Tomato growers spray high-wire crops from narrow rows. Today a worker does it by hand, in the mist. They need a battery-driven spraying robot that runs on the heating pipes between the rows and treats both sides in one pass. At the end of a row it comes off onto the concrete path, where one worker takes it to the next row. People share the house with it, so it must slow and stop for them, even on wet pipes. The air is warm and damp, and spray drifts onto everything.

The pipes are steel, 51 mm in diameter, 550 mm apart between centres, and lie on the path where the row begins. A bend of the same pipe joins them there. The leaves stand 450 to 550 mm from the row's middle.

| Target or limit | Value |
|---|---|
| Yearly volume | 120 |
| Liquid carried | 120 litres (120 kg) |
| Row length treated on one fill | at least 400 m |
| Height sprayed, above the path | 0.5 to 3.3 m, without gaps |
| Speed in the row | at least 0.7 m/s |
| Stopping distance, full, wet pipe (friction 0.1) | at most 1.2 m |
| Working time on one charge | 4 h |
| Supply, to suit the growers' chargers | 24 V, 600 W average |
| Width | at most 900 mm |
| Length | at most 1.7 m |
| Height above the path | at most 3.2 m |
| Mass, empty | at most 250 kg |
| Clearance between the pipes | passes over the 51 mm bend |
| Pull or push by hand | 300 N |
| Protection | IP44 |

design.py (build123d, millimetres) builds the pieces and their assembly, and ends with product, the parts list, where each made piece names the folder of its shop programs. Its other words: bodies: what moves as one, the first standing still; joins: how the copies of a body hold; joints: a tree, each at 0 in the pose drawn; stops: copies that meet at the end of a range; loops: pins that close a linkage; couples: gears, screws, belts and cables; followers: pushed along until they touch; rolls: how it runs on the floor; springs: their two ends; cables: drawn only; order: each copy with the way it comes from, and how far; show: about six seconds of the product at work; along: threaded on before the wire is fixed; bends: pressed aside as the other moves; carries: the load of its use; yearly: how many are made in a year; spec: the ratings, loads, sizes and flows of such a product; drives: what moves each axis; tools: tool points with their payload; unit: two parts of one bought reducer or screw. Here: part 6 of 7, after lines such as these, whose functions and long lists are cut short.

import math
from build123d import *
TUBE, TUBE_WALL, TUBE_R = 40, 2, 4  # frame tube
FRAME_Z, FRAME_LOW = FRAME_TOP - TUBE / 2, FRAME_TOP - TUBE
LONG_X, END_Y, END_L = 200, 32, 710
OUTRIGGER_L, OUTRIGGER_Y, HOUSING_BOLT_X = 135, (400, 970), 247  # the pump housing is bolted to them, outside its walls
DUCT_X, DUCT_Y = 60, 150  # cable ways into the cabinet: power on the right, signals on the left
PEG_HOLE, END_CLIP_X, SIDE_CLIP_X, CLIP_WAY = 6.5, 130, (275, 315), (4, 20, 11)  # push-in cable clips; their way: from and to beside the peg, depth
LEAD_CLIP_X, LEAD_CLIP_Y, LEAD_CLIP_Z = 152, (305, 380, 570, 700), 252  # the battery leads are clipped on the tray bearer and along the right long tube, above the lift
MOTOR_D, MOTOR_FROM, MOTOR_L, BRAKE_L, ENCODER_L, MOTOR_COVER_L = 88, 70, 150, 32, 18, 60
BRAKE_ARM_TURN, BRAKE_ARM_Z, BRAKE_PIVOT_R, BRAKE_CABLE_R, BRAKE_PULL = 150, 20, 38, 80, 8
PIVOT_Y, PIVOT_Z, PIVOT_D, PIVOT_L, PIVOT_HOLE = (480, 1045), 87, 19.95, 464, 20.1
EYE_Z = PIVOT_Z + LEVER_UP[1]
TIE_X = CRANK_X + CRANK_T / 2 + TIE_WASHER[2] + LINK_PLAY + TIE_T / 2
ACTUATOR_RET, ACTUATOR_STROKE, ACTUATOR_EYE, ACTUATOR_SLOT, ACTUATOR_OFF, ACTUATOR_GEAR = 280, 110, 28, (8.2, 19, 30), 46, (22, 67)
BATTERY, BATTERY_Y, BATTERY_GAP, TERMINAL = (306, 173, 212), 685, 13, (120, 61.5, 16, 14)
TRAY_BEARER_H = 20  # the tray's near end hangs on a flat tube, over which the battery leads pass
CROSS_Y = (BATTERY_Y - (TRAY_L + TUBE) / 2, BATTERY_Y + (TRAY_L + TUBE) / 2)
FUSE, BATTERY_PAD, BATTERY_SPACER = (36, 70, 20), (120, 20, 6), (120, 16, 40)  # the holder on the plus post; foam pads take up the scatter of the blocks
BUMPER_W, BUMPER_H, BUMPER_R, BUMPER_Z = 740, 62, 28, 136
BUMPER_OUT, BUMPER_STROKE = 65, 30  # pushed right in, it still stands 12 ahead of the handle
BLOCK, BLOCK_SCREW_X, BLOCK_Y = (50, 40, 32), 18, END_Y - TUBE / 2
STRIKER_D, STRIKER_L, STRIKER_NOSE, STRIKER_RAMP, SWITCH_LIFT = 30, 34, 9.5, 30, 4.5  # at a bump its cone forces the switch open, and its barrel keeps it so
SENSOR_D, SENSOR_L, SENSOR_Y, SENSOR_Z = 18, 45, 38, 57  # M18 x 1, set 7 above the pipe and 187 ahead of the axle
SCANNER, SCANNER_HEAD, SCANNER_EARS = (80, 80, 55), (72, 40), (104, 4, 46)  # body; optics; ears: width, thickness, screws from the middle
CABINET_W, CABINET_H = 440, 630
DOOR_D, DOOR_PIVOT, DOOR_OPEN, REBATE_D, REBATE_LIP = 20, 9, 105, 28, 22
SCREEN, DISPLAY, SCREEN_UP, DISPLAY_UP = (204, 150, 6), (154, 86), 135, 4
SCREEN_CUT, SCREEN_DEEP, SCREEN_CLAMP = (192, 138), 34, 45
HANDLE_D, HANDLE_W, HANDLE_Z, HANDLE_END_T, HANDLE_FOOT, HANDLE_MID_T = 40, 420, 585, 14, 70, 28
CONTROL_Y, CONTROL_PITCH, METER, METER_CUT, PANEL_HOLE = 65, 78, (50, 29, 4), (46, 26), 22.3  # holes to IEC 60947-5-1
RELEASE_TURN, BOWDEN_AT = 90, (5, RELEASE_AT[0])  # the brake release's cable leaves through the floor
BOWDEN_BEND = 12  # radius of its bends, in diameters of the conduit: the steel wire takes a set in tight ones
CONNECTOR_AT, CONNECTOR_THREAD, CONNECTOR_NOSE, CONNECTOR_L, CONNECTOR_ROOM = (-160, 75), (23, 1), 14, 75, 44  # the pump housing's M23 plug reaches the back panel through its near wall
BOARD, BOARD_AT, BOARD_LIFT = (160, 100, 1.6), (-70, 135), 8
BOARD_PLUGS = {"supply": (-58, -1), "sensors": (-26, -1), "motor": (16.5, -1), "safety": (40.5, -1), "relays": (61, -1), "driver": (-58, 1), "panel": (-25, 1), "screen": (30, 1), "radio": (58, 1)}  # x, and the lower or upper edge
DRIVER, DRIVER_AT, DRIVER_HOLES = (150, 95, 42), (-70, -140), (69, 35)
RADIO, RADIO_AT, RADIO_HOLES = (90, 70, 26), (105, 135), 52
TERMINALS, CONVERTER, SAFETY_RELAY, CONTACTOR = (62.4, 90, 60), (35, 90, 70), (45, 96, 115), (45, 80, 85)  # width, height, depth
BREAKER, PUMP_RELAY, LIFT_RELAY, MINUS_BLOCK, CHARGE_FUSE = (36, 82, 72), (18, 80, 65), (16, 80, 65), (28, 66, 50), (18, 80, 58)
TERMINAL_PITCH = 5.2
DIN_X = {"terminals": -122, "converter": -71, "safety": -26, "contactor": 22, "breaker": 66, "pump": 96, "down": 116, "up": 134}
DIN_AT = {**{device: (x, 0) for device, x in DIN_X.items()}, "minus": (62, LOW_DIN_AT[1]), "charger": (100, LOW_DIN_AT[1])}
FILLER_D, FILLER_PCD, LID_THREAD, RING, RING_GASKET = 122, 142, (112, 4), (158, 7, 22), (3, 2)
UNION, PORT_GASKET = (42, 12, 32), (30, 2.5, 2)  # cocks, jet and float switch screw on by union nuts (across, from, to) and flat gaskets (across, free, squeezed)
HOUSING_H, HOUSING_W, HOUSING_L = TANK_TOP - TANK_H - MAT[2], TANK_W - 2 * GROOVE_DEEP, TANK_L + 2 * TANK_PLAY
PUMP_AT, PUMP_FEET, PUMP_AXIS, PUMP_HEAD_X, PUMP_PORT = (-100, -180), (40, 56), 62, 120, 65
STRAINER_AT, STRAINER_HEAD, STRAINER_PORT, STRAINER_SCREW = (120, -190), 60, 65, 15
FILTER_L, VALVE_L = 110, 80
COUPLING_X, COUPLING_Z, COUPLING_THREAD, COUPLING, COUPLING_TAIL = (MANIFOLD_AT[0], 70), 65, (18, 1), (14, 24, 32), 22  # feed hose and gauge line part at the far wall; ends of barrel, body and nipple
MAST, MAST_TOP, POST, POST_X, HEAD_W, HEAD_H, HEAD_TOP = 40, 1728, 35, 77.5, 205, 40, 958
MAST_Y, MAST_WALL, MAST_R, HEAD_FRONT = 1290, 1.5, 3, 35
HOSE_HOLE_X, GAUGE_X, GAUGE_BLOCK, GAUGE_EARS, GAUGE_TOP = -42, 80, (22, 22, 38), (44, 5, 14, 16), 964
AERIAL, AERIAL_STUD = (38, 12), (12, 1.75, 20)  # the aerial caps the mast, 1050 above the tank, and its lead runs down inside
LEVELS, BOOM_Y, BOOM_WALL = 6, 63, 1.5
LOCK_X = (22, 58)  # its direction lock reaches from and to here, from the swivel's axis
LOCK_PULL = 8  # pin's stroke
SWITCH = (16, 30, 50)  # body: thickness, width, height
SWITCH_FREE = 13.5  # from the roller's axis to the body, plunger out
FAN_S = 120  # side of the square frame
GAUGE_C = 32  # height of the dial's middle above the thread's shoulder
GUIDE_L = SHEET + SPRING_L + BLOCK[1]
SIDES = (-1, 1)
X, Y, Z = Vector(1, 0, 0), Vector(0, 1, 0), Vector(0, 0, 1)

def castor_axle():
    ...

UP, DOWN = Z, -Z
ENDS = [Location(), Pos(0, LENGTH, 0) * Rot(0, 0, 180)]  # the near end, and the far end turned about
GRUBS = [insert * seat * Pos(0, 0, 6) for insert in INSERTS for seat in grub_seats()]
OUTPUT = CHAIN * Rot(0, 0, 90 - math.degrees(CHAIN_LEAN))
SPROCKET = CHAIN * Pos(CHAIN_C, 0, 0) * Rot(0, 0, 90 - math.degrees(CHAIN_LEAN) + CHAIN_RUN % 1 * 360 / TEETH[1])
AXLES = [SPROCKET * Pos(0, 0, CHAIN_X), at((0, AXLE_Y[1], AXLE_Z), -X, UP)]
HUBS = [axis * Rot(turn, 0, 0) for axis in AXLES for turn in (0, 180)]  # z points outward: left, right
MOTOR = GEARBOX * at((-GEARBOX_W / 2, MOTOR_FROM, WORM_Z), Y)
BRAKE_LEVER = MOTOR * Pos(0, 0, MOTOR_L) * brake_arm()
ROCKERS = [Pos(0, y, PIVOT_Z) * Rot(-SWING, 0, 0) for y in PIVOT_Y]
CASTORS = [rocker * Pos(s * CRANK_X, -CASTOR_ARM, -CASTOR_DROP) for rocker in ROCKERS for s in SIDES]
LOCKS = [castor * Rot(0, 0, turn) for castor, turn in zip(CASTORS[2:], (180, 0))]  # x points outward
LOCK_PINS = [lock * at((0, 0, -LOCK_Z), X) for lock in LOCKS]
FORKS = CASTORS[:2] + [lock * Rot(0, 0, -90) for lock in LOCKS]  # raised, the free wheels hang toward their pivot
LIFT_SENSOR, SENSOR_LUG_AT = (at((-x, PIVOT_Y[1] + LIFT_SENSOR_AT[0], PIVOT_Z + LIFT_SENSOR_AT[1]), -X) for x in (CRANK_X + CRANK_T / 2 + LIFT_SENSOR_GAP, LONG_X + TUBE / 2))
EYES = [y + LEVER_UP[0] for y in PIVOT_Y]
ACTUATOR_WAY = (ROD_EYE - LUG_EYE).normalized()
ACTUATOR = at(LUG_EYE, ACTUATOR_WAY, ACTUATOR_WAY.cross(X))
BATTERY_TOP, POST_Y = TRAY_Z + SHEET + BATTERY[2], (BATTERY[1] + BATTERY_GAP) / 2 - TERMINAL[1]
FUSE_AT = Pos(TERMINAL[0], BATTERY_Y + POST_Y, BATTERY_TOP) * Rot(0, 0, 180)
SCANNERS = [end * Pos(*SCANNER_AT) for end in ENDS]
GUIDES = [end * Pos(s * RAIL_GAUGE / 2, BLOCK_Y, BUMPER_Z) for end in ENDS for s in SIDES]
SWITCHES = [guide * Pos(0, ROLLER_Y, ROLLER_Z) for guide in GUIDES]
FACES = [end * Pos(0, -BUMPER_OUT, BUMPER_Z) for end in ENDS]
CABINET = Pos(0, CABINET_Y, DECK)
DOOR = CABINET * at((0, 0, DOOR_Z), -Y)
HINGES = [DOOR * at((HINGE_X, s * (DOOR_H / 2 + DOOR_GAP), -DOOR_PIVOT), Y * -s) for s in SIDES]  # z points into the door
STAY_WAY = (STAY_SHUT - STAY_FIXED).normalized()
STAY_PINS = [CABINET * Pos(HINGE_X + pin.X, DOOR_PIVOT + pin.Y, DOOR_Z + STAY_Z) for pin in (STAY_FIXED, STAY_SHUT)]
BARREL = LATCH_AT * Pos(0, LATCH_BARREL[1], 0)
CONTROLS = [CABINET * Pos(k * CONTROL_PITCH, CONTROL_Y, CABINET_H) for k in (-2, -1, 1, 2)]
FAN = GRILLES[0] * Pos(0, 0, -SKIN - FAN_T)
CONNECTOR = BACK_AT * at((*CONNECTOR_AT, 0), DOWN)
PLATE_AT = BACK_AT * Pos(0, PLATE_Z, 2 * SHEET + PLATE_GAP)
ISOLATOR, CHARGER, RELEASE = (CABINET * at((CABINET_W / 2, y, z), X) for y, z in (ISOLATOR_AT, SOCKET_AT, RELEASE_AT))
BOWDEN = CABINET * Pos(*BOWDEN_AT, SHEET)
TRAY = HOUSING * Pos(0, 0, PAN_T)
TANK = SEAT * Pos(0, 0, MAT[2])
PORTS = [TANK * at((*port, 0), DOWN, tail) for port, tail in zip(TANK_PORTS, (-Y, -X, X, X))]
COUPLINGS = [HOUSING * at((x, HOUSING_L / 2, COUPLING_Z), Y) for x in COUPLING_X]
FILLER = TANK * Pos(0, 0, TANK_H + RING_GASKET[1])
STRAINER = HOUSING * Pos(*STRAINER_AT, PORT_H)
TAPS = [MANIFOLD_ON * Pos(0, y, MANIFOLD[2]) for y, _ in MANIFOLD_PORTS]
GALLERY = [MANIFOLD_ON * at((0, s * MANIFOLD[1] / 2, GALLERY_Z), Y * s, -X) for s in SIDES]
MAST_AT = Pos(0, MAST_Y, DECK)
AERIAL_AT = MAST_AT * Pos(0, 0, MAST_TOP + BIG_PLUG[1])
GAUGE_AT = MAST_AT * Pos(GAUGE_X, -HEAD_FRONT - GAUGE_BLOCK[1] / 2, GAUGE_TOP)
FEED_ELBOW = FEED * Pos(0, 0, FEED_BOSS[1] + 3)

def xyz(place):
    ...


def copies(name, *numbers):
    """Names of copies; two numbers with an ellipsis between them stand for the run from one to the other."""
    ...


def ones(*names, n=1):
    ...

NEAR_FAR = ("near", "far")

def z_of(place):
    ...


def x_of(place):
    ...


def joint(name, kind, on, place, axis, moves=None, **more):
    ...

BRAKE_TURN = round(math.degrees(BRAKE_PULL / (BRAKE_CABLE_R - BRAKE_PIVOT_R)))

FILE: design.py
joints = [
    joint("drive axle", "hinge", "frame", AXLES[0], -X),
    joint("idler axle", "hinge", "frame", AXLES[1], -X),
    joint("worm wheel", "hinge", "frame", OUTPUT, -X),
    joint("motor rotor", "hinge", "frame", MOTOR, Y),
    joint("brake release", "hinge", "frame", RELEASE, X, range=[0, RELEASE_TURN], holds_by=["Release handle-1", "Brake release-1"]),
    joint("brake lever", "hinge", "frame", BRAKE_LEVER, x_of(BRAKE_LEVER * Rot(0, 0, 90)), range=[0, BRAKE_TURN]),
    joint("actuator", "hinge", "frame", ACTUATOR, X),
    joint("lift", "slide", "actuator", ACTUATOR, ACTUATOR_WAY, "actuator rod", range=[0, ACTUATOR_STROKE]),
    joint("near rocker", "hinge", "frame", ROCKERS[0], X),
    joint("far rocker", "hinge", "frame", ROCKERS[1], X),
    joint("tie bar", "hinge", "near rocker", (TIE_X, EYES[0], EYE_Z), X),
    *[joint(f"lock {k + 3}", "slide", "far rocker", pin * Pos(0, 0, LOCK_X[1]), z_of(pin), range=[0, LOCK_PULL], holds_by=ones("Lock pin", "Direction lock", n=k + 1)) for k, pin in enumerate(LOCK_PINS)],
    *[joint(f"swivel {k + 1}", "hinge", "near rocker", place, z_of(place)) for k, place in enumerate(CASTORS[:2])],
    *[joint(f"swivel {k + 3}", "hinge", "far rocker", place, z_of(place), after={f"lock {k + 3}": LOCK_PULL}, holds_by=[f"Lock pin-{k + 1}", f"Castor fork-{k + 3}"]) for k, place in enumerate(LOCKS)],
    *[joint(f"castor {k + 1}", "hinge", f"swivel {k + 1}", fork * castor_axle(), x_of(fork)) for k, fork in enumerate(FORKS)],
    *[joint(f"{end} bumper", "slide", "frame", face, Y * -s, range=[0, BUMPER_STROKE]) for end, face, s in zip(NEAR_FAR, FACES, SIDES)],
    *[joint(f"plunger {k + 1}", "slide", "frame", switch * Pos(0, 0, SWITCH_FREE), UP, range=[0, SWITCH_LIFT]) for k, switch in enumerate(SWITCHES)],
    joint("door", "hinge", "frame", HINGES[0], DOWN, range=[0, DOOR_OPEN], after={"latch": 90}, holds_by=["Latch tongue-1", "Latch keeper-1"]),
    joint("stay track", "hinge", "frame", STAY_PINS[0], UP),
    joint("stay arm", "slide", "stay track", STAY_PINS[0], STAY_WAY),
    joint("latch", "hinge", "door", BARREL, Y, range=[0, 90], holds_by=["Latch barrel-1", "Latch housing-1"]),
    joint("fan", "hinge", "frame", FAN, X, "fan rotor"),
    joint("tank lid", "screw", "frame", FILLER, UP, pitch=LID_THREAD[1], range=[0, 1440], comes_out=True),
    joint("pointer", "hinge", "frame", GAUGE_AT * Pos(0, 0, GAUGE_C), Y, range=[0, 270], holds_by="load"),
]


# ---- Joins

def joined(kind, firsts, seconds):
    """Each of the firsts to its share of the seconds, in turn."""
    return [[name, seconds[k * len(seconds) // len(firsts)], kind] for k, name in enumerate(firsts)]


LONG_TUBES, HOUSING_ENDS = copies("Long tube", 1, 2), ones("Housing end", "Far housing end")
joins = [
    # Frame: MIG fillet welds
    *[[name, tube, "weld"] for name in copies("End tube", 1, 2) + copies("Cross tube", 1, 2) + ["Tray bearer-1"] for tube in LONG_TUBES],
    *joined("weld", copies("Outrigger", 1, 3, 2, 4), LONG_TUBES),
    *joined("weld", copies("Bearing post", 1, 2, 5, 6, 3, 4, 7, 8), LONG_TUBES),
    *joined("weld", copies("Bearing post", 1, ..., 8), copies("Bearing pad", 1, ..., 4)),
    *joined("weld", copies("Pivot plate", 1, 3, 2, 4), LONG_TUBES),
    *joined("weld", copies("Hanger", 1, ..., 4), copies("End tube", 1, 2)), *joined("weld", copies("Scanner bracket", 1, 2), copies("End tube", 1, 2)),
    ["Actuator lug-1", "Long tube-1", "weld"], ["Motor plate-1", "Long tube-2", "weld"], ["Motor plate-1", "End tube-1", "weld"], ["Jack lug-1", "Motor plate-1", "weld"],
    ["Sensor lug-1", "Bearing post-5", "weld"],
    *joined("crimp", copies("Rivet nut", 1, 3, 9, 11, 2, 4, 10, 12), LONG_TUBES), *joined("crimp", copies("Rivet nut", 5, ..., 8), copies("Outrigger", 1, ..., 4)),
    *joined("crimp", copies("Rivet nut", 13, ..., 16), ones("Tray bearer", "Cross tube")),
    *joined("crimp", copies("Rivet nut", 17, 18), LONG_TUBES[1:]),
    *joined("press", copies("Frame plug", 1, ..., 4), copies("End tube", 1, 2)), *joined("press", copies("Frame plug", 5, ..., 8), copies("Outrigger", 1, ..., 4)),  # their ribs are 0.5 oversize and fold back; drawn as fitted
    *joined("snap", copies("Cable clip", 1, ..., 8), copies("End tube", 1, 2) + copies("Outrigger", 1, 3)), ["Cable clip-9", "Long tube-1", "snap"],
    *joined("snap", copies("Cable clip", 10, ..., 13), LONG_TUBES[1:]), ["Cable clip-14", "Tray bearer-1", "snap"], ["Battery fuse-1", "Battery-2", "clamp"],
    *joined("glue", copies("Battery pad", 1, ..., 6) + ["Battery spacer-1"], ["Battery tray-1"]),
    # Body, bumpers, cabinet and housing: TIG seams, ground flush where they show. Clinch nuts, studs and standoffs are clinched into their sheet
    *joined("weld", copies("Skirt rail", 1, 2), copies("Side panel", 1, 2)),  # stitches of 20 every 150, above and below in turn, so that the panel stays flat
    *joined("press", copies("Skirt clinch nut", 1, ..., 16), 2 * ones("Near skirt", "Far skirt")),
    *joined("press", copies("Slide clinch nut", 1, 2, 3), ["Motor plate-1"]), *joined("press", copies("Guard clinch nut", 1, 2), ["Chain guard-1"]),
    *joined("press", copies("Switch clinch nut", 1, ..., 8), copies("Switch bracket", 1, ..., 4)),
    *joined("press", copies("Rail plug", 1, 3, 2, 4), copies("Skirt rail", 1, 2)),  # ribbed like the frame's
    ["Near skirt-1", "Deck-1", "weld"], ["Far skirt-1", "Deck-1", "weld"], ["Near skirt-1", "Far skirt-1", "weld"],
    *joined("weld", copies("Bumper rib", 1, ..., 4), copies("Bumper face", 1, 2)),
    *joined("weld", copies("Guide pin", 1, ..., 4), copies("Bumper face", 1, 2)),
    *joined("glue", copies("Bumper patch", 1, ..., 4), copies("Bumper face", 1, 2)),
    *joined("weld", ones("Cabinet roof", "Cabinet floor", "Door rebate") + copies("Back rail", 1, 2), ["Cabinet shell-1"]), *joined("weld", copies("Back rail", 1, 2), ones("Cabinet floor", "Cabinet roof")),
    *joined("weld", copies("Hinge plate", 1, 2), ["Door rebate-1"]), *[["Stay bracket-1", name, "weld"] for name in ones("Cabinet shell", "Door rebate")], ["Stay lug-1", "Door-1", "weld"],
    ["Back gasket-1", "Back panel-1", "glue"], ["Socket cap-1", "Charging socket-1", "press"],
    ["Latch keeper-1", "Door rebate-1", "weld"], ["Door gasket-1", "Door rebate-1", "glue"], ["Display-1", "Touchscreen-1", "glue"], ["Battery meter-1", "Cabinet roof-1", "snap"],
    *joined("press", copies("Cabinet clinch nut", 1, ..., 10), ["Cabinet shell-1"]), *joined("press", copies("Cabinet clinch nut", 11, ..., 14), copies("Back rail", 1, 2)),
    *joined("press", copies("Scanner clinch nut", 1, ..., 4), copies("Scanner bracket", 1, 2)), *joined("press", copies("Tray clinch nut", 1, 2), ["Battery tray-1"]),
    *joined("press", copies("Plate stud", 1, ..., 4), ["Back panel-1"]),
    *joined("press", copies("Board standoff", 1, ..., 6) + copies("Plate clinch nut", 1, ..., 10), ["Mounting plate-1"]),
    *joined("snap", ones("Terminal block", "DC converter", "Safety relay", "Contactor", "Circuit breaker", "Pump relay") + copies("Lift relay", 1, 2), ["DIN rail-1"]), *joined("snap", ones("Minus block", "Charging fuse"), ["Low DIN rail-1"]),
    *[[end, name, "weld"] for end in HOUSING_ENDS for name in ones("Drip tray", "Tank seat")],
    *joined("weld", copies("Seat bearer", 1, 2), ["Tank seat-1"]), *joined("weld", copies("Tank stop", 1, 2), HOUSING_ENDS), ["Tank mat-1", "Tank seat-1", "glue"],
    *joined("weld", ["Tray spout-1"] + copies("Terminal well", 1, 2) + copies("Housing lug", 1, ..., 4), ["Drip tray-1"]), *joined("weld", copies("Strap lug", 1, ..., 4), ["Tank seat-1"]),
    *joined("rests", copies("Well lid", 1, 2), copies("Terminal well", 1, 2)), *joined("glue", copies("Tank pad", 1, 2), copies("Tank stop", 1, 2)),
    *joined("press", copies("Housing clinch nut", 1, 2, 5, 6) + copies("Pump stud", 1, ..., 4) + copies("Tray stud", 1, 2), ["Drip tray-1"]),
    *joined("press", copies("Housing clinch nut", 3, 4, 7, 8) + copies("Seat stud", 1, 2), ["Tank seat-1"]),
    *joined("clamp", copies("Screen clamp", 1, ..., 4), ["Touchscreen-1"]), ["Latch clamp-1", "Latch housing-1", "clamp"], ["Filling basket-1", "Lid ring-1", "rests"],
    *joined("weld", copies("Tank boss", 1, ..., 4), ["Tank-1"]),  # spin welds
    # Wheels and rockers
    *joined("overmould", copies("Tyre", 1, 2), copies("Floor disc", 1, 2)),
    *joined("weld", copies("Crank", 1, ..., 4), copies("Rocker tube", 1, 2)),
    *joined("weld", copies("Castor pad", 1, ..., 4), copies("Crank", 1, ..., 4)),
    *joined("press", copies("Rocker bush", 1, ..., 4), copies("Rocker tube", 1, 2)),  # sold 0.1 oversize, and shut in by the pivot plates; drawn as fitted
    # Mast. The boom is silver-brazed by torch
    *joined("weld", copies("Mast post", 1, 2) + copies("Gusset", 1, 2) + ["Mast socket-1"], ["Mast base-1"]),
    *joined("weld", copies("Post cap", 1, 2), copies("Mast post", 1, 2)),
    *joined("weld", copies("Gusset", 1, 2), copies("Mast post", 1, 2)),
    ["Mast plug-1", "Mast-1", "press"],
    *[[pipe, holder, "solder"] for k, pipe in enumerate(copies("Boom pipe", 1, 2) + ["Feed pipe-1"] + copies("Boom pipe", 3, 4)) for holder in copies("Nozzle holder", k + 1, k + 2)],
    *joined("solder", copies("Boom plug", 1, 2), copies("Nozzle holder", 1, LEVELS)),
    ["Feed boss-1", "Feed pipe-1", "solder"],
]


# ---- Order of assembly

def put(names, way=None, travel=40, **more):
    return {"put": [names] if isinstance(names, str) else names, **({"from": xyz(way), "travel": travel} if way is not None else {}), **more}


def moved(name, *path):
    return put(name, path=[xyz(move) for move in path])


def both(name, way, travel, first=1):
    """A left and a right copy, the right one coming from way."""
    return [put(f"{name}-{first + k}", way * s, travel) for k, s in enumerate(SIDES)]


def group(name, *steps):
    return {"group": name, "steps": list(steps)}


def axle_steps(first):
    """Bearings and wheels on both ends of an axle; the grub screws are set once the stack is clamped."""
    for n, s in zip((first, first + 1), SIDES):
        yield put(ones("Pillow block", "Bearing outer ring", "Bearing inner ring", n=n), X * s, 140)
        yield put(f"Wheel spacer-{n}", X * s, 110)
        yield put(f"Wheel key-{n}", x_of(HUBS[n - 1]), 15)
        yield put(f"@drive wheel {n}" if first == 1 else f"Idler wheel-{n - 2}", X * s, 90)
        yield put(f"Axle cap-{n}", X * s, 20)
        yield put(f"Axle bolt-{n}", X * s, 35)
    yield from (put(f"Grub screw-{k}", z_of(GRUBS[k - 1]), 60) for k in range(2 * first - 1, 2 * first + 3))


def drive_wheel(n, out):
    return group(f"drive wheel {n}", put(f"Floor disc-{n}"), put(f"Tyre-{n}", in_place="poured"), put(f"Drive roller-{n}", -out, 20), put(copies("Disc screw", 4 * n - 3, ..., 4 * n), out, 35))


def rocker_group(n):
    below, first = -z_of(ROCKERS[0]), 2 * n - 1
    return group(f"rocker {n}", put(f"Rocker tube-{n}"), *both("Crank", X, 40, first), put(copies("Castor pad", first, first + 1), below, 30), *both("Rocker bush", X, 30, first),
                 *[put(ones("Castor plate", "Castor fork", "Castor wheel", n=k), below, 30) for k in (first, first + 1)],
                 *[put(ones("Direction lock", "Lock pin", n=k), X * s, 30) for k, s in zip((1, 2), SIDES) if n == 2], put(copies("Castor screw", 8 * n - 7, ..., 8 * n), below, 14))


def guide_steps(n):
    inward, across, pair = Y if n < 3 else -Y, x_of(GUIDES[n - 1]), (2 * n - 1, 2 * n)
    yield group(f"guide {n}", put(f"Switch bracket-{n}"), put(copies("Switch clinch nut", *pair), -across, 10), put(f"Guide block-{n}", DOWN, 15), put(copies("Switch bracket screw", *pair), UP, 15),
                put(ones("Bumper switch", "Switch plunger", n=n), across, 15), put(copies("Switch screw", *pair), across, 30))
    yield put(f"@guide {n}", UP, 30)
    yield put(copies("Block screw", *pair), -inward, 22)


def bumper_steps(n):
    inward, pair = Y if n == 1 else -Y, (2 * n - 1, 2 * n)
    yield group(f"bumper {n}", put(f"Bumper face-{n}"), put(copies("Guide pin", *pair), inward, 30), put(copies("Bumper rib", *pair), inward, 40), put(copies("Bumper patch", *pair), -inward, 10), put(copies("Bumper spring", *pair), inward, GUIDE_L))
    yield put(f"@bumper {n}", -inward, GUIDE_L + 10)
    for k, s in zip(pair, SIDES):
        yield moved(f"Striker-{k}", x_of(ENDS[n - 1]) * s * 58, DOWN * 200)
        yield moved(f"Striker screw-{k}", inward * 47, DOWN * 200)


def control_steps(n, *names):
    return put(ones(*names), UP, 50), put(f"Panel nut-{n}", DOWN, 45)


order = [
    # The frame, welded in a jig
    group("motor mount", put("Motor plate-1"), put(copies("Slide clinch nut", 1, 2, 3), X, 10), put("Jack lug-1", -X)),
    put("Long tube-1"), put(copies("Cross tube", 1, 2) + ["Tray bearer-1"], X), put("Long tube-2", X), *both("End tube", Y, 40),
    put(copies("Outrigger", 1, 3), -X), put(copies("Outrigger", 2, 4), X), put("@motor mount", DOWN), put(copies("Bearing post", 1, ..., 8), DOWN), put(copies("Bearing pad", 1, ..., 4), DOWN),
    put(copies("Pivot plate", 1, 3), -X), put(copies("Pivot plate", 2, 4), X), put("Actuator lug-1", DOWN), put("Sensor lug-1", -X), put(copies("Hanger", 1, ..., 4) + copies("Scanner bracket", 1, 2), DOWN),
    put(copies("Rivet nut", 1, ..., 12), UP, 25), put(copies("Rivet nut", 13, ..., 18), DOWN, 25), put(copies("Scanner clinch nut", 1, ..., 4), UP, 10),
    put(copies("Frame plug", 1, 3, 5, 7), -X, 20), put(copies("Frame plug", 2, 4, 6, 8), X, 20),
    put(copies("Cable clip", 1, ..., 9), DOWN, 12), put(copies("Cable clip", 10, ..., 13), -X, 12), put("Cable clip-14", UP, 12),
    # Travel drive
    group("gearmotor", put(ones("Worm gearbox", "Worm wheel", "Motor stator", "Motor rotor", "Motor brake", "Brake lever", "Motor encoder", "Motor cover")),
          put("Motor slide-1", X, 60), put(copies("Gearbox screw", 1, ..., 4), X, 20)),
    moved("@gearmotor", X * -60, DOWN * 250), put(copies("Slide bolt", 1, 2, 3), -X, 20),
    put("Jack screw-1", Y, 30), put("Motor key-1", x_of(OUTPUT), 10), put("Motor sprocket-1", X, 32), put("Motor sprocket screw-1", x_of(OUTPUT * Rot(0, 0, 90)), 10),
    group("guard", put("Chain guard-1"), *both("Guard clinch nut", -Y, 10)), put("@guard", DOWN, 200), put(copies("Guard bolt", 1, 2), DOWN, 25),
    drive_wheel(1, -X), drive_wheel(2, X),
    group("driven axle", put("Drive axle-1"), put("Sprocket key-1", x_of(SPROCKET), 10), put("Axle sprocket-1", X, 200), put("Sprocket spacer-1", X, 160), put("Drive sleeve-1", -X, 440), *axle_steps(1),
          put("Axle sprocket screw-1", x_of(SPROCKET * Rot(0, 0, 90)), 20)),
    put("@driven axle", DOWN, 220), put(copies("Bearing bolt", 1, ..., 4), DOWN, 30), put("Chain-1", in_place="opened"), put("Chain pan-1", DOWN, 45), *both("Pan screw", Y, 15),
    group("free axle", put("Idler axle-1"), put("Idler sleeve-1", X, 490), *axle_steps(3)), put("@free axle", DOWN, 220), put(copies("Bearing bolt", 5, ..., 8), DOWN, 30),
    # Battery tray, transfer gear and batteries
    group("tray", put("Battery tray-1"), put(copies("Tray clinch nut", 1, 2), DOWN, 10), put(copies("Battery pad", 1, ..., 6) + ["Battery spacer-1"], UP, 230), put(copies("Clamp rod", 1, 2), UP, 20)), put("@tray", DOWN, 240), put(copies("Tray bolt", 1, ..., 4), DOWN, 240),
    put("Lift sensor-1", -X, 30), put("Lift sensor nut-1", -X, 30), put("Lift sensor nut-2", X, 25), rocker_group(1), rocker_group(2),
    group("linkage", put("Tie bar-1"), put(copies("Tie pin", 1, 2), X, 35), put(copies("Tie washer", 1, 2), -X, 25), put("@rocker 1", -X, 25), put("@rocker 2", -X, 25), put(copies("Pin nut", 1, 2), -X, 20)),
    put("@linkage", DOWN, 240), put(copies("Pivot pin", 1, 2), X, PIVOT_L + 10), *both("Circlip", X, 15), *both("Circlip", X, 15, 3),
    moved(ones("Lift actuator", "Actuator rod"), DOWN * 42, Y * 60, X * -15, DOWN * 200), put(copies("Actuator pin", 1, 2), -X, 50), put(copies("Pin nut", 3, 4), X, 20),
    put(copies("Battery", 1, 2), UP, 260), put("Battery clamp-1", UP), put(copies("Clamp nut", 1, 2), UP, 20), put("Battery fuse-1", UP),
    # Sensors, body and bumpers
    put(copies("Rail sensor", 1, ..., 4), DOWN, 40), moved(copies("Sensor nut", 1, 4), UP * 20, X * -120), moved(copies("Sensor nut", 2, 3), UP * 20, X * 120), put(copies("Sensor nut", 5, ..., 8), DOWN, 35),
    *[step for n in range(1, 5) for step in guide_steps(n)], put(copies("Scanner", 1, 2), DOWN), put(copies("Scanner screw", 1, ..., 4), DOWN, 15),
    *[group(f"{end} skirt", put(f"{end.title()} skirt-1"), put(copies("Skirt clinch nut", n, ..., n + 3), X, 10), put(copies("Skirt clinch nut", n + 8, ..., n + 11), -X, 10)) for end, n in zip(NEAR_FAR, (1, 5))],
    group("body", put("Deck-1"), put("@near skirt", DOWN), put("@far skirt", DOWN), put(ones("Hose clip", "Hose clip liner"), -X, 20), put("Clip screw-1", -X, 15), put("Clip nut-1", X, 15)),
    put("@body", UP, 200), *bumper_steps(1), *bumper_steps(2),
    *[group(f"side {n}", put(f"Side panel-{n}"), put(f"Skirt rail-{n}", X * -s), put(f"Rail plug-{n}", -Y, 16), put(f"Rail plug-{n + 2}", Y, 16)) for n, s in zip((1, 2), SIDES)],
    put("@side 1", -X), put("@side 2", X), put(copies("Side screw", 1, ..., 8), -X, 15), put(copies("Side screw", 9, ..., 16), X, 15),
    # Cabinet
    group("handle", put("Handle tube-1"), put("Handle support-1", X, HANDLE_W / 2 + 10), *both("Handle end", X, 20)),
    group("door leaf", put("Door-1"), put("Stay lug-1", Y, 10), put(ones("Touchscreen", "Display"), -Y, 45), put(copies("Screen clamp", 1, 2), -X, 8), put(copies("Screen clamp", 3, 4), X, 8),
          put(ones("Latch housing", "Latch barrel"), -Y, 45), put("Latch clamp-1", Y, 45)),
    group("panel", put("Mounting plate-1"), put(copies("Board standoff", 1, ..., 6) + copies("Plate clinch nut", 1, ..., 10), Y, 15), put(ones("Motor driver", "Wireless module", "DIN rail", "Low DIN rail"), -Y), put(copies("Plate screw", 1, ..., 10), -Y, 12),
          put("Control board-1", -Y), put(copies("Board screw", 1, ..., 6), -Y, 12),
          put(ones("Terminal block", "DC converter", "Safety relay", "Contactor", "Circuit breaker", "Pump relay", "Minus block", "Charging fuse") + copies("Lift relay", 1, 2), -Y, 20)),
    group("back", put("Back panel-1"), put(copies("Plate stud", 1, ..., 4), Y, 30), put("Back gasket-1", -Y), put("Housing socket-1", Y, 35), put("Panel nut-8", -Y, 35),
          put(copies("Plate spacer", 1, ..., 4), -Y, 30), put("@panel", -Y, 30), put(copies("Plate nut", 1, ..., 4), -Y, 15)),
    group("rebate", put("Door rebate-1"), put("Latch keeper-1", Y, 10), *both("Hinge plate", UP, 10)),
    *[group(f"back rail {n}", put(f"Back rail-{n}"), put(copies("Cabinet clinch nut", 2 * n + 9, 2 * n + 10), -Y, 10)) for n in (1, 2)],
    group("cabinet", put("Cabinet shell-1"), put(copies("Cabinet clinch nut", 1, ..., 10), -Y, 10), put("@rebate", UP, 600), moved("Stay bracket-1", X * -60, Y * 200), put("Cabinet roof-1", UP), put("Cabinet floor-1", DOWN), put("@back rail 1", Y, 20), put("@back rail 2", Y, 20),
          put("Door gasket-1", -Y), put(copies("Floor grommet", 1, 2) + ["Cable grommet-1"], UP, 15), put("@handle", -Y),
          *[moved(copies("Handle screw", n, n + 1), Y * 30, (dx, 0, -10), Y * 260) for n, dx in ((1, 60), (3, -60), (5, 0))],
          put(ones("Battery isolator", "Charging socket"), X, 50), put(ones("Brake release", "Release handle"), X, 50), put(copies("Panel nut", 5, 6, 7), -X, 45), put("Socket cap-1", X, 15),
          *control_steps(1, "Start switch", "Start button"), *control_steps(2, "Key switch", "Key"), *control_steps(3, "Mode switch", "Mode knob"), *control_steps(4, "Emergency stop", "Emergency stop head"),
          put("Battery meter-1", UP), *both("Filter grille", X, 20), put(ones("Fan frame", "Fan rotor"), X), put("Fan guard-1", X),
          moved(copies("Fan screw", 1, ..., 4), X * 60, Y * 220), moved(copies("Grille screw", 1, ..., 4), X * -60, Y * 220)),
    put("@cabinet", UP, 50), *[moved(copies("Cabinet bolt", n, n + 2), UP * 45, X * s * -60, Y * 260) for n, s in zip((1, 2), SIDES)],
    put(copies("Hinge spacer", 1, 2), -Y, 20), put("@door leaf", -Y, 70), *[moved(f"Hinge screw-{n}", UP * s * -45, X * 22, Y * 280) for n, s in zip((1, 2), SIDES)],
    *[moved(name, Y * 30, X * -30, Y * 230) for name in ones("Latch tongue", "Latch washer", "Latch screw")],
    moved(ones("Stay track", "Stay arm"), UP * 5, X * -20, Y * 200), moved(copies("Stay screw", 1, 2), UP * 25, X * -20, Y * 200),
    put("@back", Y, 160), put(copies("Back screw", 1, ..., 14), Y, 15),
    # Pump housing and tank
    group("housing", put("Drip tray-1"), put("Tray spout-1", DOWN, 10), put(copies("Terminal well", 1, 2), UP), put(copies("Housing lug", 1, 3), -X, 10), put(copies("Housing lug", 2, 4), X, 10),
          put(copies("Pump stud", 1, ..., 4) + copies("Tray stud", 1, 2), DOWN, 35), put(copies("Housing clinch nut", 1, 2), X, 10), put(copies("Housing clinch nut", 5, 6), -X, 10),
          group("seat", put("Tank seat-1"), put(copies("Strap lug", 1, 3), -X, 10), put(copies("Strap lug", 2, 4), X, 10), put(copies("Seat stud", 1, 2), UP, 25),
                put(copies("Housing clinch nut", 3, 4), X, 10), put(copies("Housing clinch nut", 7, 8), -X, 10), put(copies("Seat bearer", 1, 2), DOWN, 60)),
          put("Housing end-1", -Y, 60), put("Far housing end-1", Y, 60), put("@seat", UP, 60), *both("Tank stop", Y, 20), *both("Tank pad", -Y, 20),
          *[put(ones(f"{line} coupling", f"{line} nipple"), Y, 45) for line in ("Feed", "Gauge")], put(copies("Coupling nut", 1, 2), -Y, 40)),
    put("@housing", UP), put(copies("Housing bolt", 1, ..., 4), UP, 35), moved("Housing plug-1", Y * 70, X * -120), *[moved(f"Well lid-{n}", UP * 25, X * s * 160) for n, s in zip((1, 2), SIDES)],
    moved(["Pump-1"] + copies("Pump foot", 1, ..., 4), UP * 40, X * -320),
    group("valve block", put("Manifold-1"), put("Pressure filter-1", -Y, 20), put("Solenoid valve-1", Y, 20), put(ones("Regulator", "Pressure transmitter", "Gauge line barb"), UP, 15)),
    moved("@valve block", UP * 50, X * 280), put(copies("Stud nut", 1, ..., 6), UP, HOUSING_H),
    group("strainer", put("Strainer bracket-1"), put(ones("Strainer head", "Strainer bowl"), -X), put(copies("Strainer screw", 1, 2), X, 16)),
    moved("@strainer", DOWN * 60, X * 160), moved(copies("Stud nut", 7, 8), DOWN * 120, X * 100), put("Tank mat-1", UP, 60),
    group("tank", put("Tank-1"), put(copies("Tank boss", 1, ..., 4), DOWN, 10), put(copies("Port gasket", 1, ..., 4), DOWN, 10), put(ones("Outlet cock", "Drain cock", "Return jet", "Level switch"), DOWN, 90),
          put("Ring gasket-1", UP, 10), put("Lid ring-1", UP, 30), put(copies("Ring screw", 1, ..., 6), UP, 25)),
    put("@tank", UP, 130), put(copies("Tank strap", 1, 2), UP, 420), put(copies("Strap plate", 1, 3), -X, 25), put(copies("Strap plate", 2, 4), X, 25), put(copies("Strap screw", 1, ..., 4), UP, 45),
    put("Filling basket-1", UP, 180), put("Tank lid-1", UP, 25),
    put("Left cover-1", -X), put("Right cover-1", X), put(copies("Cover screw", 1, ..., 4), -X, 15), put(copies("Cover screw", 5, ..., 8), X, 15),
    # Mast and boom
    group("stand", put("Mast base-1"), put("Mast socket-1", UP), put(copies("Mast post", 1, 2), UP), put(copies("Gusset", 1, 2), -Y), put(copies("Post cap", 1, 2), UP)),
    put("Cable grommet-2", UP, 15), put("@stand", UP), put(copies("Base bolt", 1, ..., 4), UP, 30),
    group("gauge", put("Gauge block-1"), put("Gauge line barb-2", DOWN, 15), put(ones("Gauge stem", "Gauge case", "Gauge dial", "Gauge pointer"), UP, 20)),
    group("head", put("Mast head-1"), put("Hose grommet-1", UP, 15), put("@gauge", -Y), put(copies("Gauge screw", 1, 2), -Y, 20), put(copies("Gauge nut", 1, 2), Y, 12)),
    group("mast", put("Mast-1"), put("@head", UP, MAST_TOP - HEAD_TOP + 90), put("Mast plug-1", UP, 20), put("Aerial-1", UP, 25),
          put("Saddle tube-1", -Y, 70), *[moved(f"Mast saddle-{n}", DOWN * 50, Y * s * 80) for n, s in zip((1, 2), SIDES)],
          put("Saddle bolt-1", -Y, 90), put("Mast nut-1", Y, 16), put(copies("Crush tube", 1, ..., 4), X, 100),
          put(copies("Boom bracket", 1, 2), X, 100), put(copies("Bracket bolt", 1, ..., 4), -X, 120), put(copies("Bracket nut", 1, ..., 4), X, 100)),
    put("@mast", UP, HEAD_TOP + 10), put(copies("Head screw", 1, 2), UP, 20), put("Socket tube-1", -Y, 70), put("Socket bolt-1", -Y, 90), put("Mast nut-2", Y, 16),
    group("boom", put("Nozzle holder-1"), put("Boom plug-1", UP, 15),
          *[step for k, pipe in enumerate(copies("Boom pipe", 1, 2) + ["Feed pipe-1"] + copies("Boom pipe", 3, 4)) for step in (put(pipe, DOWN, 15), put(f"Nozzle holder-{k + 2}", DOWN, 15))],
          put("Boom plug-2", DOWN, 15), put("Feed boss-1", Y, 15), put("Feed elbow-1", Y, 20), *both("Top nozzle", X, 15), *both("Second nozzle", X, 15),
          put(copies("Nozzle", *range(1, 2 * LEVELS - 4, 2)), -X, 15), put(copies("Nozzle", *range(2, 2 * LEVELS - 3, 2)), X, 15)),
    put(copies("Pipe clamp", 2, 4), -X), put("@boom", -X, 80), put(copies("Pipe clamp", 1, 3), -X), put(copies("Clamp cover", 1, 2), -X), put(copies("Bracket bolt", 5, ..., 8), -X, 60), put(copies("Bracket nut", 5, ..., 8), X, 15),
]


def lead(d, finish, *points, body="frame", bend=3.05):
    """A cable along straight runs between the points, with a bend of three diameters' radius at each corner."""
    p = [Vector(q.position if isinstance(q, Location) else q) for q in points]
    ways = [(b - a).normalized() for a, b in zip(p, p[1:])]
    through = [(p[0], ways[0])]
    for corner, into, out in zip(p[1:], ways, ways[1:]):
        reach = bend * d * math.tan(math.radians(into.get_angle(out)) / 2)
        through += [(corner - into * reach, into), (corner + out * reach, out)]
    return {"d": d, "finish": finish, "through": [[body, xyz(point), xyz(way)] for point, way in through + [(p[-1], ways[-1])]]}


def linked(*runs):
    """Runs on different bodies, free from each to the next."""
    return {**runs[0], "through": [point for run in runs for point in run["through"]]}


def clamp_of(device, size, side, across=0, deep=0.45):
    """The screw terminal on the top (1) or bottom (-1) of a device on a top-hat rail."""
    return (PLATE_AT * Pos(*DIN_AT[device]) * Pos(across, side * size[1] / 2, deep * size[2])).position


def loop(d, finish, a, b, z):
    """From a up or down to the height z, across, and on to b."""
    return lead(d, finish, a, (a.X, a.Y, z), (b.X, b.Y, z), b)


def plug(name, across=0):
    """The mouth of a plug-in terminal on the control board."""
    x, side = BOARD_PLUGS[name]
    return (PLATE_AT * Pos(BOARD_AT[0] + x + across, BOARD_AT[1] + side * BOARD[1] / 2, BOARD_LIFT + BOARD[2])).position


def under_plug(d, finish, name, size):
    """From the device below a terminal of the board straight up to it."""
    return lead(d, finish, plug(name) + DOWN * (BOARD_AT[1] - BOARD[1] / 2 - size[1] / 2), plug(name))


def post(s, t):
    """The top of a battery's terminal post: s right or left, t near or far."""
    return Vector(s * TERMINAL[0], BATTERY_Y + t * POST_Y, BATTERY_TOP + TERMINAL[3])


def rising(x, y, z, end):
    """Up through the cabinet's floor at x, y to the height z, then across and up to the end."""
    return [(x, y, z), (end.X, end.Y, z), end]


def corner_leads(k, guide):
    """Bumper switch and rail sensor of one corner: along the end tube, from the far end on under the left outriggers, and up the left duct."""
    side, inward, z = math.copysign(1, k % 2 - 0.5), Y if k < 2 else -Y, FRAME_LOW - 3 - PACKED * (k % 2)
    pot = SWITCHES[k] * Pos(0, 0, SWITCH_FREE + SWITCH[2])
    top = guide * Pos(0, SENSOR_Y - BLOCK_Y, SENSOR_Z + SENSOR_L - BUMPER_Z)
    starts = [pot], [top, top * Pos(0, 0, 13), top * Pos(-side * 45, -14, 13)]
    ends = clamp_of("safety", SAFETY_RELAY, -1, 7 * side, 0.6 - 0.3 * (k // 2)), clamp_of("terminals", TERMINALS, -1, TERMINAL_PITCH * (k - 2.5))
    for j, (start, end) in enumerate(zip(starts, ends)):
        edge, x, y = (guide.position + inward * (8 + PACKED * j)).Y, side * PACKED / 2 - DUCT_X, DUCT_Y + PACKED * (j - 2 * (k // 2))
        way = [(x, edge, z)] if k < 2 else [(LANE_X + PACKED * j, edge, z), (LANE_X + PACKED * j, y, z)]
        foot = start[-1].position
        over = [] if j else [(foot.X, foot.Y, z)]
        way = [(way[0][0], foot.Y - 60, z), way[1]] if (k, j) == (3, 0) else [(foot.X, edge, z), *way]
        yield lead(4, GREY, *start, *over, *way, (x, y, z), *rising(x, y, 534 + PACKED * j, end))


def scanner_lead(k, scanner):
    """From the back of a scanner up to the frame, and on beside the leads of the corners to its own pair of safety inputs."""
    start, z = scanner * Pos(0, SCANNER[1] / 2, -SCANNER[2] / 2), FRAME_LOW - 3
    turn, (x, y) = (start * Pos(0, 20, 0)).position, (-DUCT_X - PACKED / 2, LANE_END_Y) if k else (-DUCT_X - 7.5, DUCT_Y + 3)
    way = [(0, MAST_Y - 16, z), (-LONG_X - 20, MAST_Y - 16, z), (LANE_X - PACKED, MAST_Y - 16, z + 8), (LANE_X - PACKED, MAST_Y - 80, z), (LANE_X - PACKED, y, z)] if k else []
    return lead(4, GREY, start, turn, (turn.X, turn.Y, z), *way, (x, y, z), *rising(x, y, 528, clamp_of("safety", SAFETY_RELAY, -1, 16 * SIDES[k], 0.6)))


def lift_sensor_lead():
    tail, x, z = (LIFT_SENSOR * Pos(0, 0, SENSOR_L)).position, LANE_X - PACKED, FRAME_LOW - 3 - PACKED
    return lead(4, GREY, tail, (x, tail.Y, tail.Z), (x, tail.Y, z), (x, LANE_END_Y, z), (PACKED / 2 - DUCT_X, LANE_END_Y, z),
                *rising(PACKED / 2 - DUCT_X, LANE_END_Y, 544, clamp_of("terminals", TERMINALS, -1, TERMINAL_PITCH * 1.5)))


def aerial_lead():
    """Down a corner of the mast past its bolts, through the deck, along the outer clips on the left, and up the cabinet's right side."""
    top, end = AERIAL_AT * Pos(0, 0, -AERIAL_STUD[2]), (PLATE_AT * Pos(RADIO_AT[0] + 25, RADIO_AT[1] + RADIO[1] / 2 + 12, RADIO[2] / 2)).position
    inner, outer, high, low = LANE_X + 18, LIFT_LANE_X - 4.5, FRAME_LOW - 5.5, FRAME_LOW - 14
    mast = [top, top * Pos(0, 0, -8), top * Pos(-13, -13, -30), MAST_AT * Pos(-13, -13, 35), MAST_AT * Pos(0, 0, 12), (0, MAST_Y, high)]
    frame = [(-100, MAST_Y - 9, high), (-LONG_X - 10, MAST_Y - 9, high), (inner, MAST_Y - 9, low), (inner, OUTRIGGER_Y[1] + 90, low), (outer, OUTRIGGER_Y[1] + 45, low), (outer, OUTRIGGER_Y[1] + 15, high),
             (outer, OUTRIGGER_Y[0] - 40, high), (outer, OUTRIGGER_Y[0] - 70, low), (inner, OUTRIGGER_Y[0] - 110, low), (inner, DUCT_Y - 20, low), (-DUCT_X - 40, DUCT_Y - 20, low), (-DUCT_X, DUCT_Y + 12, low)]
    return lead(5, DARK, *mast, *frame, (-DUCT_X, DUCT_Y + 12, 312), (168, 222, 312), *rising(168, 222, end.Z + 25, end))


def battery_lead(finish, start, k, *way):
    """Out of the right well, through the clips on the long tube and the tray bearer, and over the motor to the right duct; k is 1 for the upper of the two."""
    x, z, duct, y = LONG_X - (TUBE + CLIP_WAY[2]) / 2, LEAD_CLIP_Z + 8 + 8 * k, DUCT_X + 6 * SIDES[k], CROSS_Y[0]
    over, high, flat, ramp = LEAD_CLIP_X + 8 + 8 * k, FRAME_LOW + TRAY_BEARER_H + CLIP_WAY[2] / 2, 40 - 24 * k, 80 - 40 * k
    drop = [start, (x - 9, start.Y, start.Z), (x - 9, start.Y - 32, z), (x, start.Y - 62, z)]
    return lead(8, finish, *drop, (x, y + ramp, z), (over, y + flat, high), (over, y - flat, high), (x, y - ramp, z), (x, LEAD_CLIP_Y[0] - 22 - 12 * k, z),
                (duct, DUCT_Y + 65 - 10 * k, DUCT_Z - 4), (duct, DUCT_Y + 6, DUCT_Z - 4), *way)


RED, DARK, GREY, BLUE = "red plastic", "black rubber", "grey plastic", "blue plastic"
LUG, DUCT_Z, SIDE_X, PACKED = TERMINAL[2] / 2, FRAME_Z, 205, 4.4
LANE_X, LIFT_LANE_X = (sum(CLIP_WAY[:2]) / 2 - x for x in SIDE_CLIP_X)
LANE_END_Y = DUCT_Y - 3 * PACKED
GLANDS = [(MOTOR * Pos(-MOTOR_D / 2 - 17, 0, MOTOR_L + z)).position for z in (18, 42)]
LIFT_GLAND = (ACTUATOR * Pos(-ACTUATOR_OFF, 0, ACTUATOR_GEAR[1] + 100)).position
ISOLATOR_TAIL, SOCKET_TAIL = (ISOLATOR * Pos(0, 0, -40)).position, (CHARGER * Pos(0, 0, -30)).position
BRAKE_EYE = BRAKE_LEVER * Pos(BRAKE_CABLE_R - BRAKE_PIVOT_R, 0, -3)
DRIVE_AT = (PLATE_AT * Pos(*DRIVER_AT, 10)).position
TAILS = [(place * Pos(0, 0, -42)).position for place in CONTROLS]
PUMP_ON = (TRAY * Pos(*PUMP_AT, PUMP_AXIS)).position
SUCTION = [(STRAINER * Pos(0, s * STRAINER_PORT)).position for s in SIDES]
VALVE_TIP, FEED_TIP = (GALLERY[1] * Pos(0, 0, VALVE_L)).position, (FEED_ELBOW * Pos(25, 0, 8.4)).position

RETURN_TIP, GAUGE_TIP_AT = (PORTS[2] * Pos(0, 0, UNION[2] + 22)).position, (GAUGE_AT * Pos(0, 0, -GAUGE_BLOCK[2] - 19)).position
INNER_TIPS, OUTER_TIPS = ([(place * Pos(0, 0, z)).position for place in COUPLINGS] for z in (-COUPLING[0] - COUPLING_TAIL, COUPLING[2] + COUPLING_TAIL))
FUSED = (FUSE_AT * Pos(-FUSE[0] / 2, -60, FUSE[2] / 2)).position


def to_housing(d, start, dx, dz, *way):
    """From a terminal in the cabinet to the socket in its back, and from the plug along the pump housing's left side."""
    finish, (socket, gland) = DARK if d > 5 else GREY, (CONNECTOR.position + (dx, y, dz) for y in (-30, CONNECTOR_L))
    y = 175 + dz
    yield lead(d, finish, start, (start.X, start.Y, 540), (start.X, y, 520), (socket.X, y, 430), (socket.X, y, socket.Z), socket)
    yield lead(d, finish, gland, gland + Y * (25 + dx / 2), (dx - SIDE_X, gland.Y + 70 + dx / 2, gland.Z), (dx - SIDE_X, way[0].Y, gland.Z), *way)


# Supply rails
#   B+     25.6 V, 50 A: two 12.8 V 150 Ah batteries in series -> 80 A fuse on the plus post (for a dead short only) -> isolator -> circuit breaker. All returns meet at the minus block.
#          The charging socket (20 A) joins behind the isolator, through its own 25 A fuse in the cabinet.
#   POWER  25.6 V, 50 A: B+ -> contactor, which the safety relay holds in; feeds travel and pump.
#   LIFT   25.6 V, 5 A: B+ -> 10 A fuse of the lift relays -> delayed contact of the safety relay, which opens 6 s after a stop.
#   SAFE   24 V, 1.1 A: LOGIC -> an output of the safety relay; feeds brake, valve and relay coils, so that a stop applies the brake and shuts the valve without the controller.
#   KEYED  battery voltage: B+ -> 6 A pole of the breaker -> key switch; feeds the DC converter, the battery meter and the board's BATTERY input, which sends the robot home at 25.4 V.
#   LOGIC  24 V, 4 A, of which 2.6 are drawn: KEYED -> DC converter; feeds board, encoder, safety relay, screen, radio, fan, scanners and sensors.
#   +5V    0.3 A: switching regulator on the control board; feeds its controller.
# What the safety relay does, whatever the board asks
#   Stop    The stop button, the brake release and each of the four bumper switches have two positively opened contacts, one in each channel; each bumper has its own pair of inputs.
#           Any of them drops POWER and SAFE. The start button resets it.
#   Bump    Once the axle stands, a pressed bumper bars travel toward itself only: the robot backs off 300 at its creep, and then waits for the start button.
#   Speed   Each scanner's two outputs have their own pair of inputs. FAST is high only while both fields are free and the rail sensors see pipe; low or broken, the driver creeps.
#           The encoder is watched: a ramp that lags 0.2 s, more than 11 rpm at the axle in creep, or a turn in a barred direction is a stop.
#   Lift    Travel is barred both ways unless the lift sensor sees the castors right up.
#           On the rails they stay up, or they would wedge between the pipes: while any rail sensor sees pipe the board keeps DOWN off, and losing the lift sensor is a stop, which runs the actuator in.
# Loads
#   Travel motor  22 A, 44 A peak: motor driver (30 A, 60 A peak) on POWER, commanded by PWM and DIR from the board and FAST from the safety relay; 2 x 4 mm2.
#   Brake 0.5 A and encoder: low-side switch and two inputs on the board, whose copper passes both tracks on to the safety relay; one screened cable of 6 cores.
#   Lift actuator 5 A: two changeover relays on LIFT, coils from the board; 2 x 1.5 mm2. At rest they run it in, and the castors stay down only while the start button is held:
#           letting go, a stop or a bump sets the robot on its braked tyres in 4.6 s. The castors themselves have no brake, as on pipe-rail trolleys.
#   Pump 12.5 A: fused relay on POWER, coil from the board; 2 x 2.5 mm2. Solenoid valve 0.4 A: low-side switch on the board. Fan 0.16 A: LOGIC, at the terminal block.
#   Rail sensors and lift sensor: through the terminal block to the safety relay and the board. The scanners' warning outputs, float switch and pressure transmitter: through it to the board.
#   Pump, valve, float switch and transmitter share the housing's plug. Start button and mode switch: inputs of the board. Touchscreen and wireless module: the board's RS-485 port.
# Each cable is drawn as one sheath to the device that switches it, without its lugs and keyed plugs; each hose to the tip of its tail, over which a worm-drive clip holds it
cables = [
    # Batteries: 10 mm2, double-insulated, and 2.5 mm2 for the charger
    lead(8, DARK, post(-1, -1) + (0, LUG, -5), post(-1, 1) - (0, LUG, 5)),
    battery_lead(RED, FUSED, 1, (DUCT_X + 6, DUCT_Y + 6, ISOLATOR_TAIL.Z - 5), ISOLATOR_TAIL - (40, 0, 5), ISOLATOR_TAIL - UP * 5),
    battery_lead(DARK, post(1, -1) + (LUG, 0, -4), 0, *rising(DUCT_X - 6, DUCT_Y + 6, 400, clamp_of("minus", MINUS_BLOCK, -1))),
    lead(8, RED, ISOLATOR_TAIL + UP * 5, ISOLATOR_TAIL + (-40, 0, 5), *rising(ISOLATOR_TAIL.X - 40, ISOLATOR_TAIL.Y, 535, clamp_of("breaker", BREAKER, -1, 6))),
    *[lead(4, finish, SOCKET_TAIL + UP * dz, SOCKET_TAIL + (-20, 0, dz), (end.X, end.Y, SOCKET_TAIL.Z + dz), end)
      for finish, dz, end in ((RED, 3, clamp_of("charger", CHARGE_FUSE, -1)), (DARK, -3, clamp_of("minus", MINUS_BLOCK, -1, 9)))],
    loop(4, RED, clamp_of("charger", CHARGE_FUSE, 1, 0, 0.2), clamp_of("breaker", BREAKER, -1, 6, 0.2), 535),
    # Travel motor, brake and encoder, lift actuator; the Bowden cable of the brake release
    lead(9, DARK, GLANDS[0], GLANDS[0] - X * 35, (GLANDS[0].X - 35, DUCT_Y + 90, 245), (DUCT_X - 25, DUCT_Y + 50, 245), (DUCT_X - 6, DUCT_Y - 6, 245), *rising(DUCT_X - 6, DUCT_Y - 6, 380, DRIVE_AT + (40, 0, -DRIVER[1] / 2))),
    lead(7, GREY, GLANDS[1], (9 - DUCT_X, GLANDS[1].Y, GLANDS[1].Z), (9 - DUCT_X, DUCT_Y + 70, 245), (9 - DUCT_X, DUCT_Y, 245), (9 - DUCT_X, DUCT_Y, 420), (9 - DUCT_X, DUCT_Y - 27, 500), *rising(9 - DUCT_X, DUCT_Y - 27, 664, plug("motor"))),
    linked(lead(7, DARK, LIFT_GLAND, LIFT_GLAND + ACTUATOR_WAY * 5, body="actuator"),
           lead(7, DARK, (-250, 565, 180), (LIFT_LANE_X + 2, 500, 233), (LIFT_LANE_X + 2, OUTRIGGER_Y[0] - 50, 233), (LANE_X, OUTRIGGER_Y[0] - 50, 223), (-150, OUTRIGGER_Y[0] - 50, 223), (-100, OUTRIGGER_Y[0] - 50, 241),
                (DUCT_X + 14, OUTRIGGER_Y[0] - 50, 241), (DUCT_X + 14, DUCT_Y + 50, 241), (DUCT_X + 6, DUCT_Y - 6, 241), *rising(DUCT_X + 6, DUCT_Y - 6, 514, clamp_of("up", LIFT_RELAY, -1)))),
    linked(lead(5, DARK, RELEASE * Pos(0, 0, -30), RELEASE * Pos(0, 0, -31), body="brake release"),
           lead(5, DARK, RELEASE * Pos(0, 0, -42), *[(BOWDEN.position.X, BOWDEN.position.Y, place.position.Z) for place in (RELEASE, BRAKE_EYE)], BRAKE_EYE * Pos(0, 0, -13), bend=BOWDEN_BEND),
           lead(5, DARK, BRAKE_EYE * Pos(0, 0, -1), BRAKE_EYE, body="brake lever")),
    *[cable for k, guide in enumerate(GUIDES) for cable in corner_leads(k, guide)],
    *[scanner_lead(k, scanner) for k, scanner in enumerate(SCANNERS)], lift_sensor_lead(), aerial_lead(),
    # Pump, valve, float switch and pressure transmitter
    *to_housing(8, clamp_of("pump", PUMP_RELAY, -1, 0, 0.2), 4, 0, PUMP_ON - X * 75),
    *[cable for k, way in enumerate(([(GALLERY[1] * Pos(16, 44, 28)).position],
                                     [(TAPS[1] * Pos(-60, 0, 90)).position, TAPS[1] * Pos(0, 0, 90), TAPS[1] * Pos(0, 0, 58)],
                                     [(TANK * Pos(-60, 0, -130)).position, TANK * Pos(0, 0, -130), TANK * Pos(0, 0, -UNION[2])]))
      for cable in to_housing(4, clamp_of("terminals", TERMINALS, -1, PACKED * k - 28, 0.2), -4, PACKED * (k - 1), *way)],
    # Cabinet: power
    loop(6, RED, clamp_of("breaker", BREAKER, 1, 6), clamp_of("contactor", CONTACTOR, 1, 8), 672),
    lead(6, RED, clamp_of("contactor", CONTACTOR, -1, 0, 0.15), DRIVE_AT + (DIN_X["contactor"] - DRIVER_AT[0], -2.75, 20), DRIVE_AT + (DRIVER[0] / 2 - 13, -2.75, 20)),
    loop(6, DARK, clamp_of("minus", MINUS_BLOCK, -1, -9, 0.2), DRIVE_AT + (55, 0, -DRIVER[1] / 2), 395),
    loop(4, RED, clamp_of("contactor", CONTACTOR, -1, 16, 0.55), clamp_of("pump", PUMP_RELAY, -1, 0, 0.62), 548),
    loop(4, RED, clamp_of("breaker", BREAKER, 1, 12, 0.62), clamp_of("down", LIFT_RELAY, 1, 4, 0.66), 678),
    loop(5, DARK, clamp_of("safety", SAFETY_RELAY, 1, 16, 0.6), clamp_of("down", LIFT_RELAY, 1, 4), 686),
    loop(3, RED, clamp_of("down", LIFT_RELAY, -1, -3, 0.2), clamp_of("up", LIFT_RELAY, -1, 3, 0.2), 550),
    loop(4, DARK, clamp_of("minus", MINUS_BLOCK, 1, -9), clamp_of("terminals", TERMINALS, -1, 26, 0.62), 524),
    loop(4, DARK, clamp_of("minus", MINUS_BLOCK, 1, 0), clamp_of("pump", PUMP_RELAY, -1, 5), 540),
    loop(3, DARK, clamp_of("pump", PUMP_RELAY, -1, -5), clamp_of("down", LIFT_RELAY, -1, 4), 552),
    loop(3, DARK, clamp_of("down", LIFT_RELAY, -1, -4, 0.33), clamp_of("up", LIFT_RELAY, -1, 4, 0.33), 546),
    loop(3, BLUE, clamp_of("down", LIFT_RELAY, 1, -4, 0.6), clamp_of("up", LIFT_RELAY, 1, 4, 0.6), 662),
    loop(4, RED, clamp_of("breaker", BREAKER, 1, -8, 0.6), TAILS[1] + X * 4, 810),
    loop(4, RED, clamp_of("converter", CONVERTER, 1, 8, 0.62), TAILS[1] - X * 4, 800),
    loop(3, RED, clamp_of("converter", CONVERTER, 1, 8), clamp_of("terminals", TERMINALS, 1, 8), 675),
    loop(4, DARK, clamp_of("converter", CONVERTER, -1, 0), clamp_of("terminals", TERMINALS, -1, 18, 0.62), 545),
    loop(4, BLUE, clamp_of("converter", CONVERTER, 1, -8), clamp_of("terminals", TERMINALS, 1, 16), 668),
    # Cabinet: stop circuit, controls and signals
    loop(5, GREY, clamp_of("safety", SAFETY_RELAY, 1, 4, 0.6), TAILS[3], 820),
    loop(4, GREY, clamp_of("safety", SAFETY_RELAY, 1, -4, 0.66), TAILS[0] + X * 5, 815),
    lead(4, GREY, RELEASE * Pos(0, 11, -20), *rising(RELEASE.position.X - 20, RELEASE.position.Y, 522, clamp_of("safety", SAFETY_RELAY, -1, 0, 0.6))),
    lead(3, GREY, clamp_of("safety", SAFETY_RELAY, -1, -14, 0.1), DRIVE_AT + (DIN_X["safety"] - 14 - DRIVER_AT[0], -1.5, DRIVER[1] / 2)),
    loop(6, GREY, clamp_of("safety", SAFETY_RELAY, 1, -16, 0.55), clamp_of("terminals", TERMINALS, 1, 15, 0.62), 686),
    loop(3, BLUE, clamp_of("safety", SAFETY_RELAY, -1, 4), clamp_of("contactor", CONTACTOR, -1, -14), 540),
    loop(3, BLUE, clamp_of("safety", SAFETY_RELAY, 1, -4), clamp_of("converter", CONVERTER, 1, 0, 0.2), 670),
    under_plug(5, GREY, "safety", SAFETY_RELAY), under_plug(6, GREY, "supply", TERMINALS), under_plug(7, GREY, "sensors", TERMINALS),
    *[loop(3, BLUE, clamp_of(relay, size, 1, 0, 0.3), plug("relays", 5.25 - 3.5 * k), 660 + 4 * k) for k, (relay, size) in enumerate((("pump", PUMP_RELAY), ("down", LIFT_RELAY), ("up", LIFT_RELAY)))],
    lead(4, GREY, plug("driver"), plug("driver") + UP * 24, plug("driver", -42) + UP * 24, (plug("driver", -42).X, plug("driver").Y, DRIVE_AT.Z), DRIVE_AT - X * (DRIVER[0] / 2 - 13)),
    loop(4, GREY, plug("panel", -2.5), TAILS[0], 830), loop(4, GREY, plug("panel", 2.5), TAILS[2], 836),
    loop(4, GREY, plug("radio"), (PLATE_AT * Pos(RADIO_AT[0] - 25, RADIO_AT[1] + RADIO[1] / 2, 10)).position, 810),
    loop(4, GREY, clamp_of("terminals", TERMINALS, 1, 0, 0.62), (CABINET * Pos(0, CONTROL_Y, CABINET_H - 20)).position, 844),
    lead(4, GREY, FAN * Pos(0, -FAN_S / 2, 1), FAN * Pos(0, -FAN_S / 2 - 20, 1), *rising(-180, 200, FAN.position.Z - FAN_S / 2 - 20, clamp_of("terminals", TERMINALS, -1, -28, 0.62))[1:]),
    linked(lead(5, GREY, DOOR * Pos(-70, SCREEN_UP - SCREEN_CUT[1] / 2, -20), DOOR * Pos(-70, 20, -20), DOOR * Pos(-130, 20, -12), DOOR * Pos(-130, -60, -12), body="door"),
           lead(5, GREY, (-150, 140, 500), (-150, 140, 815), (plug("screen").X, plug("screen").Y, 815), plug("screen"))),
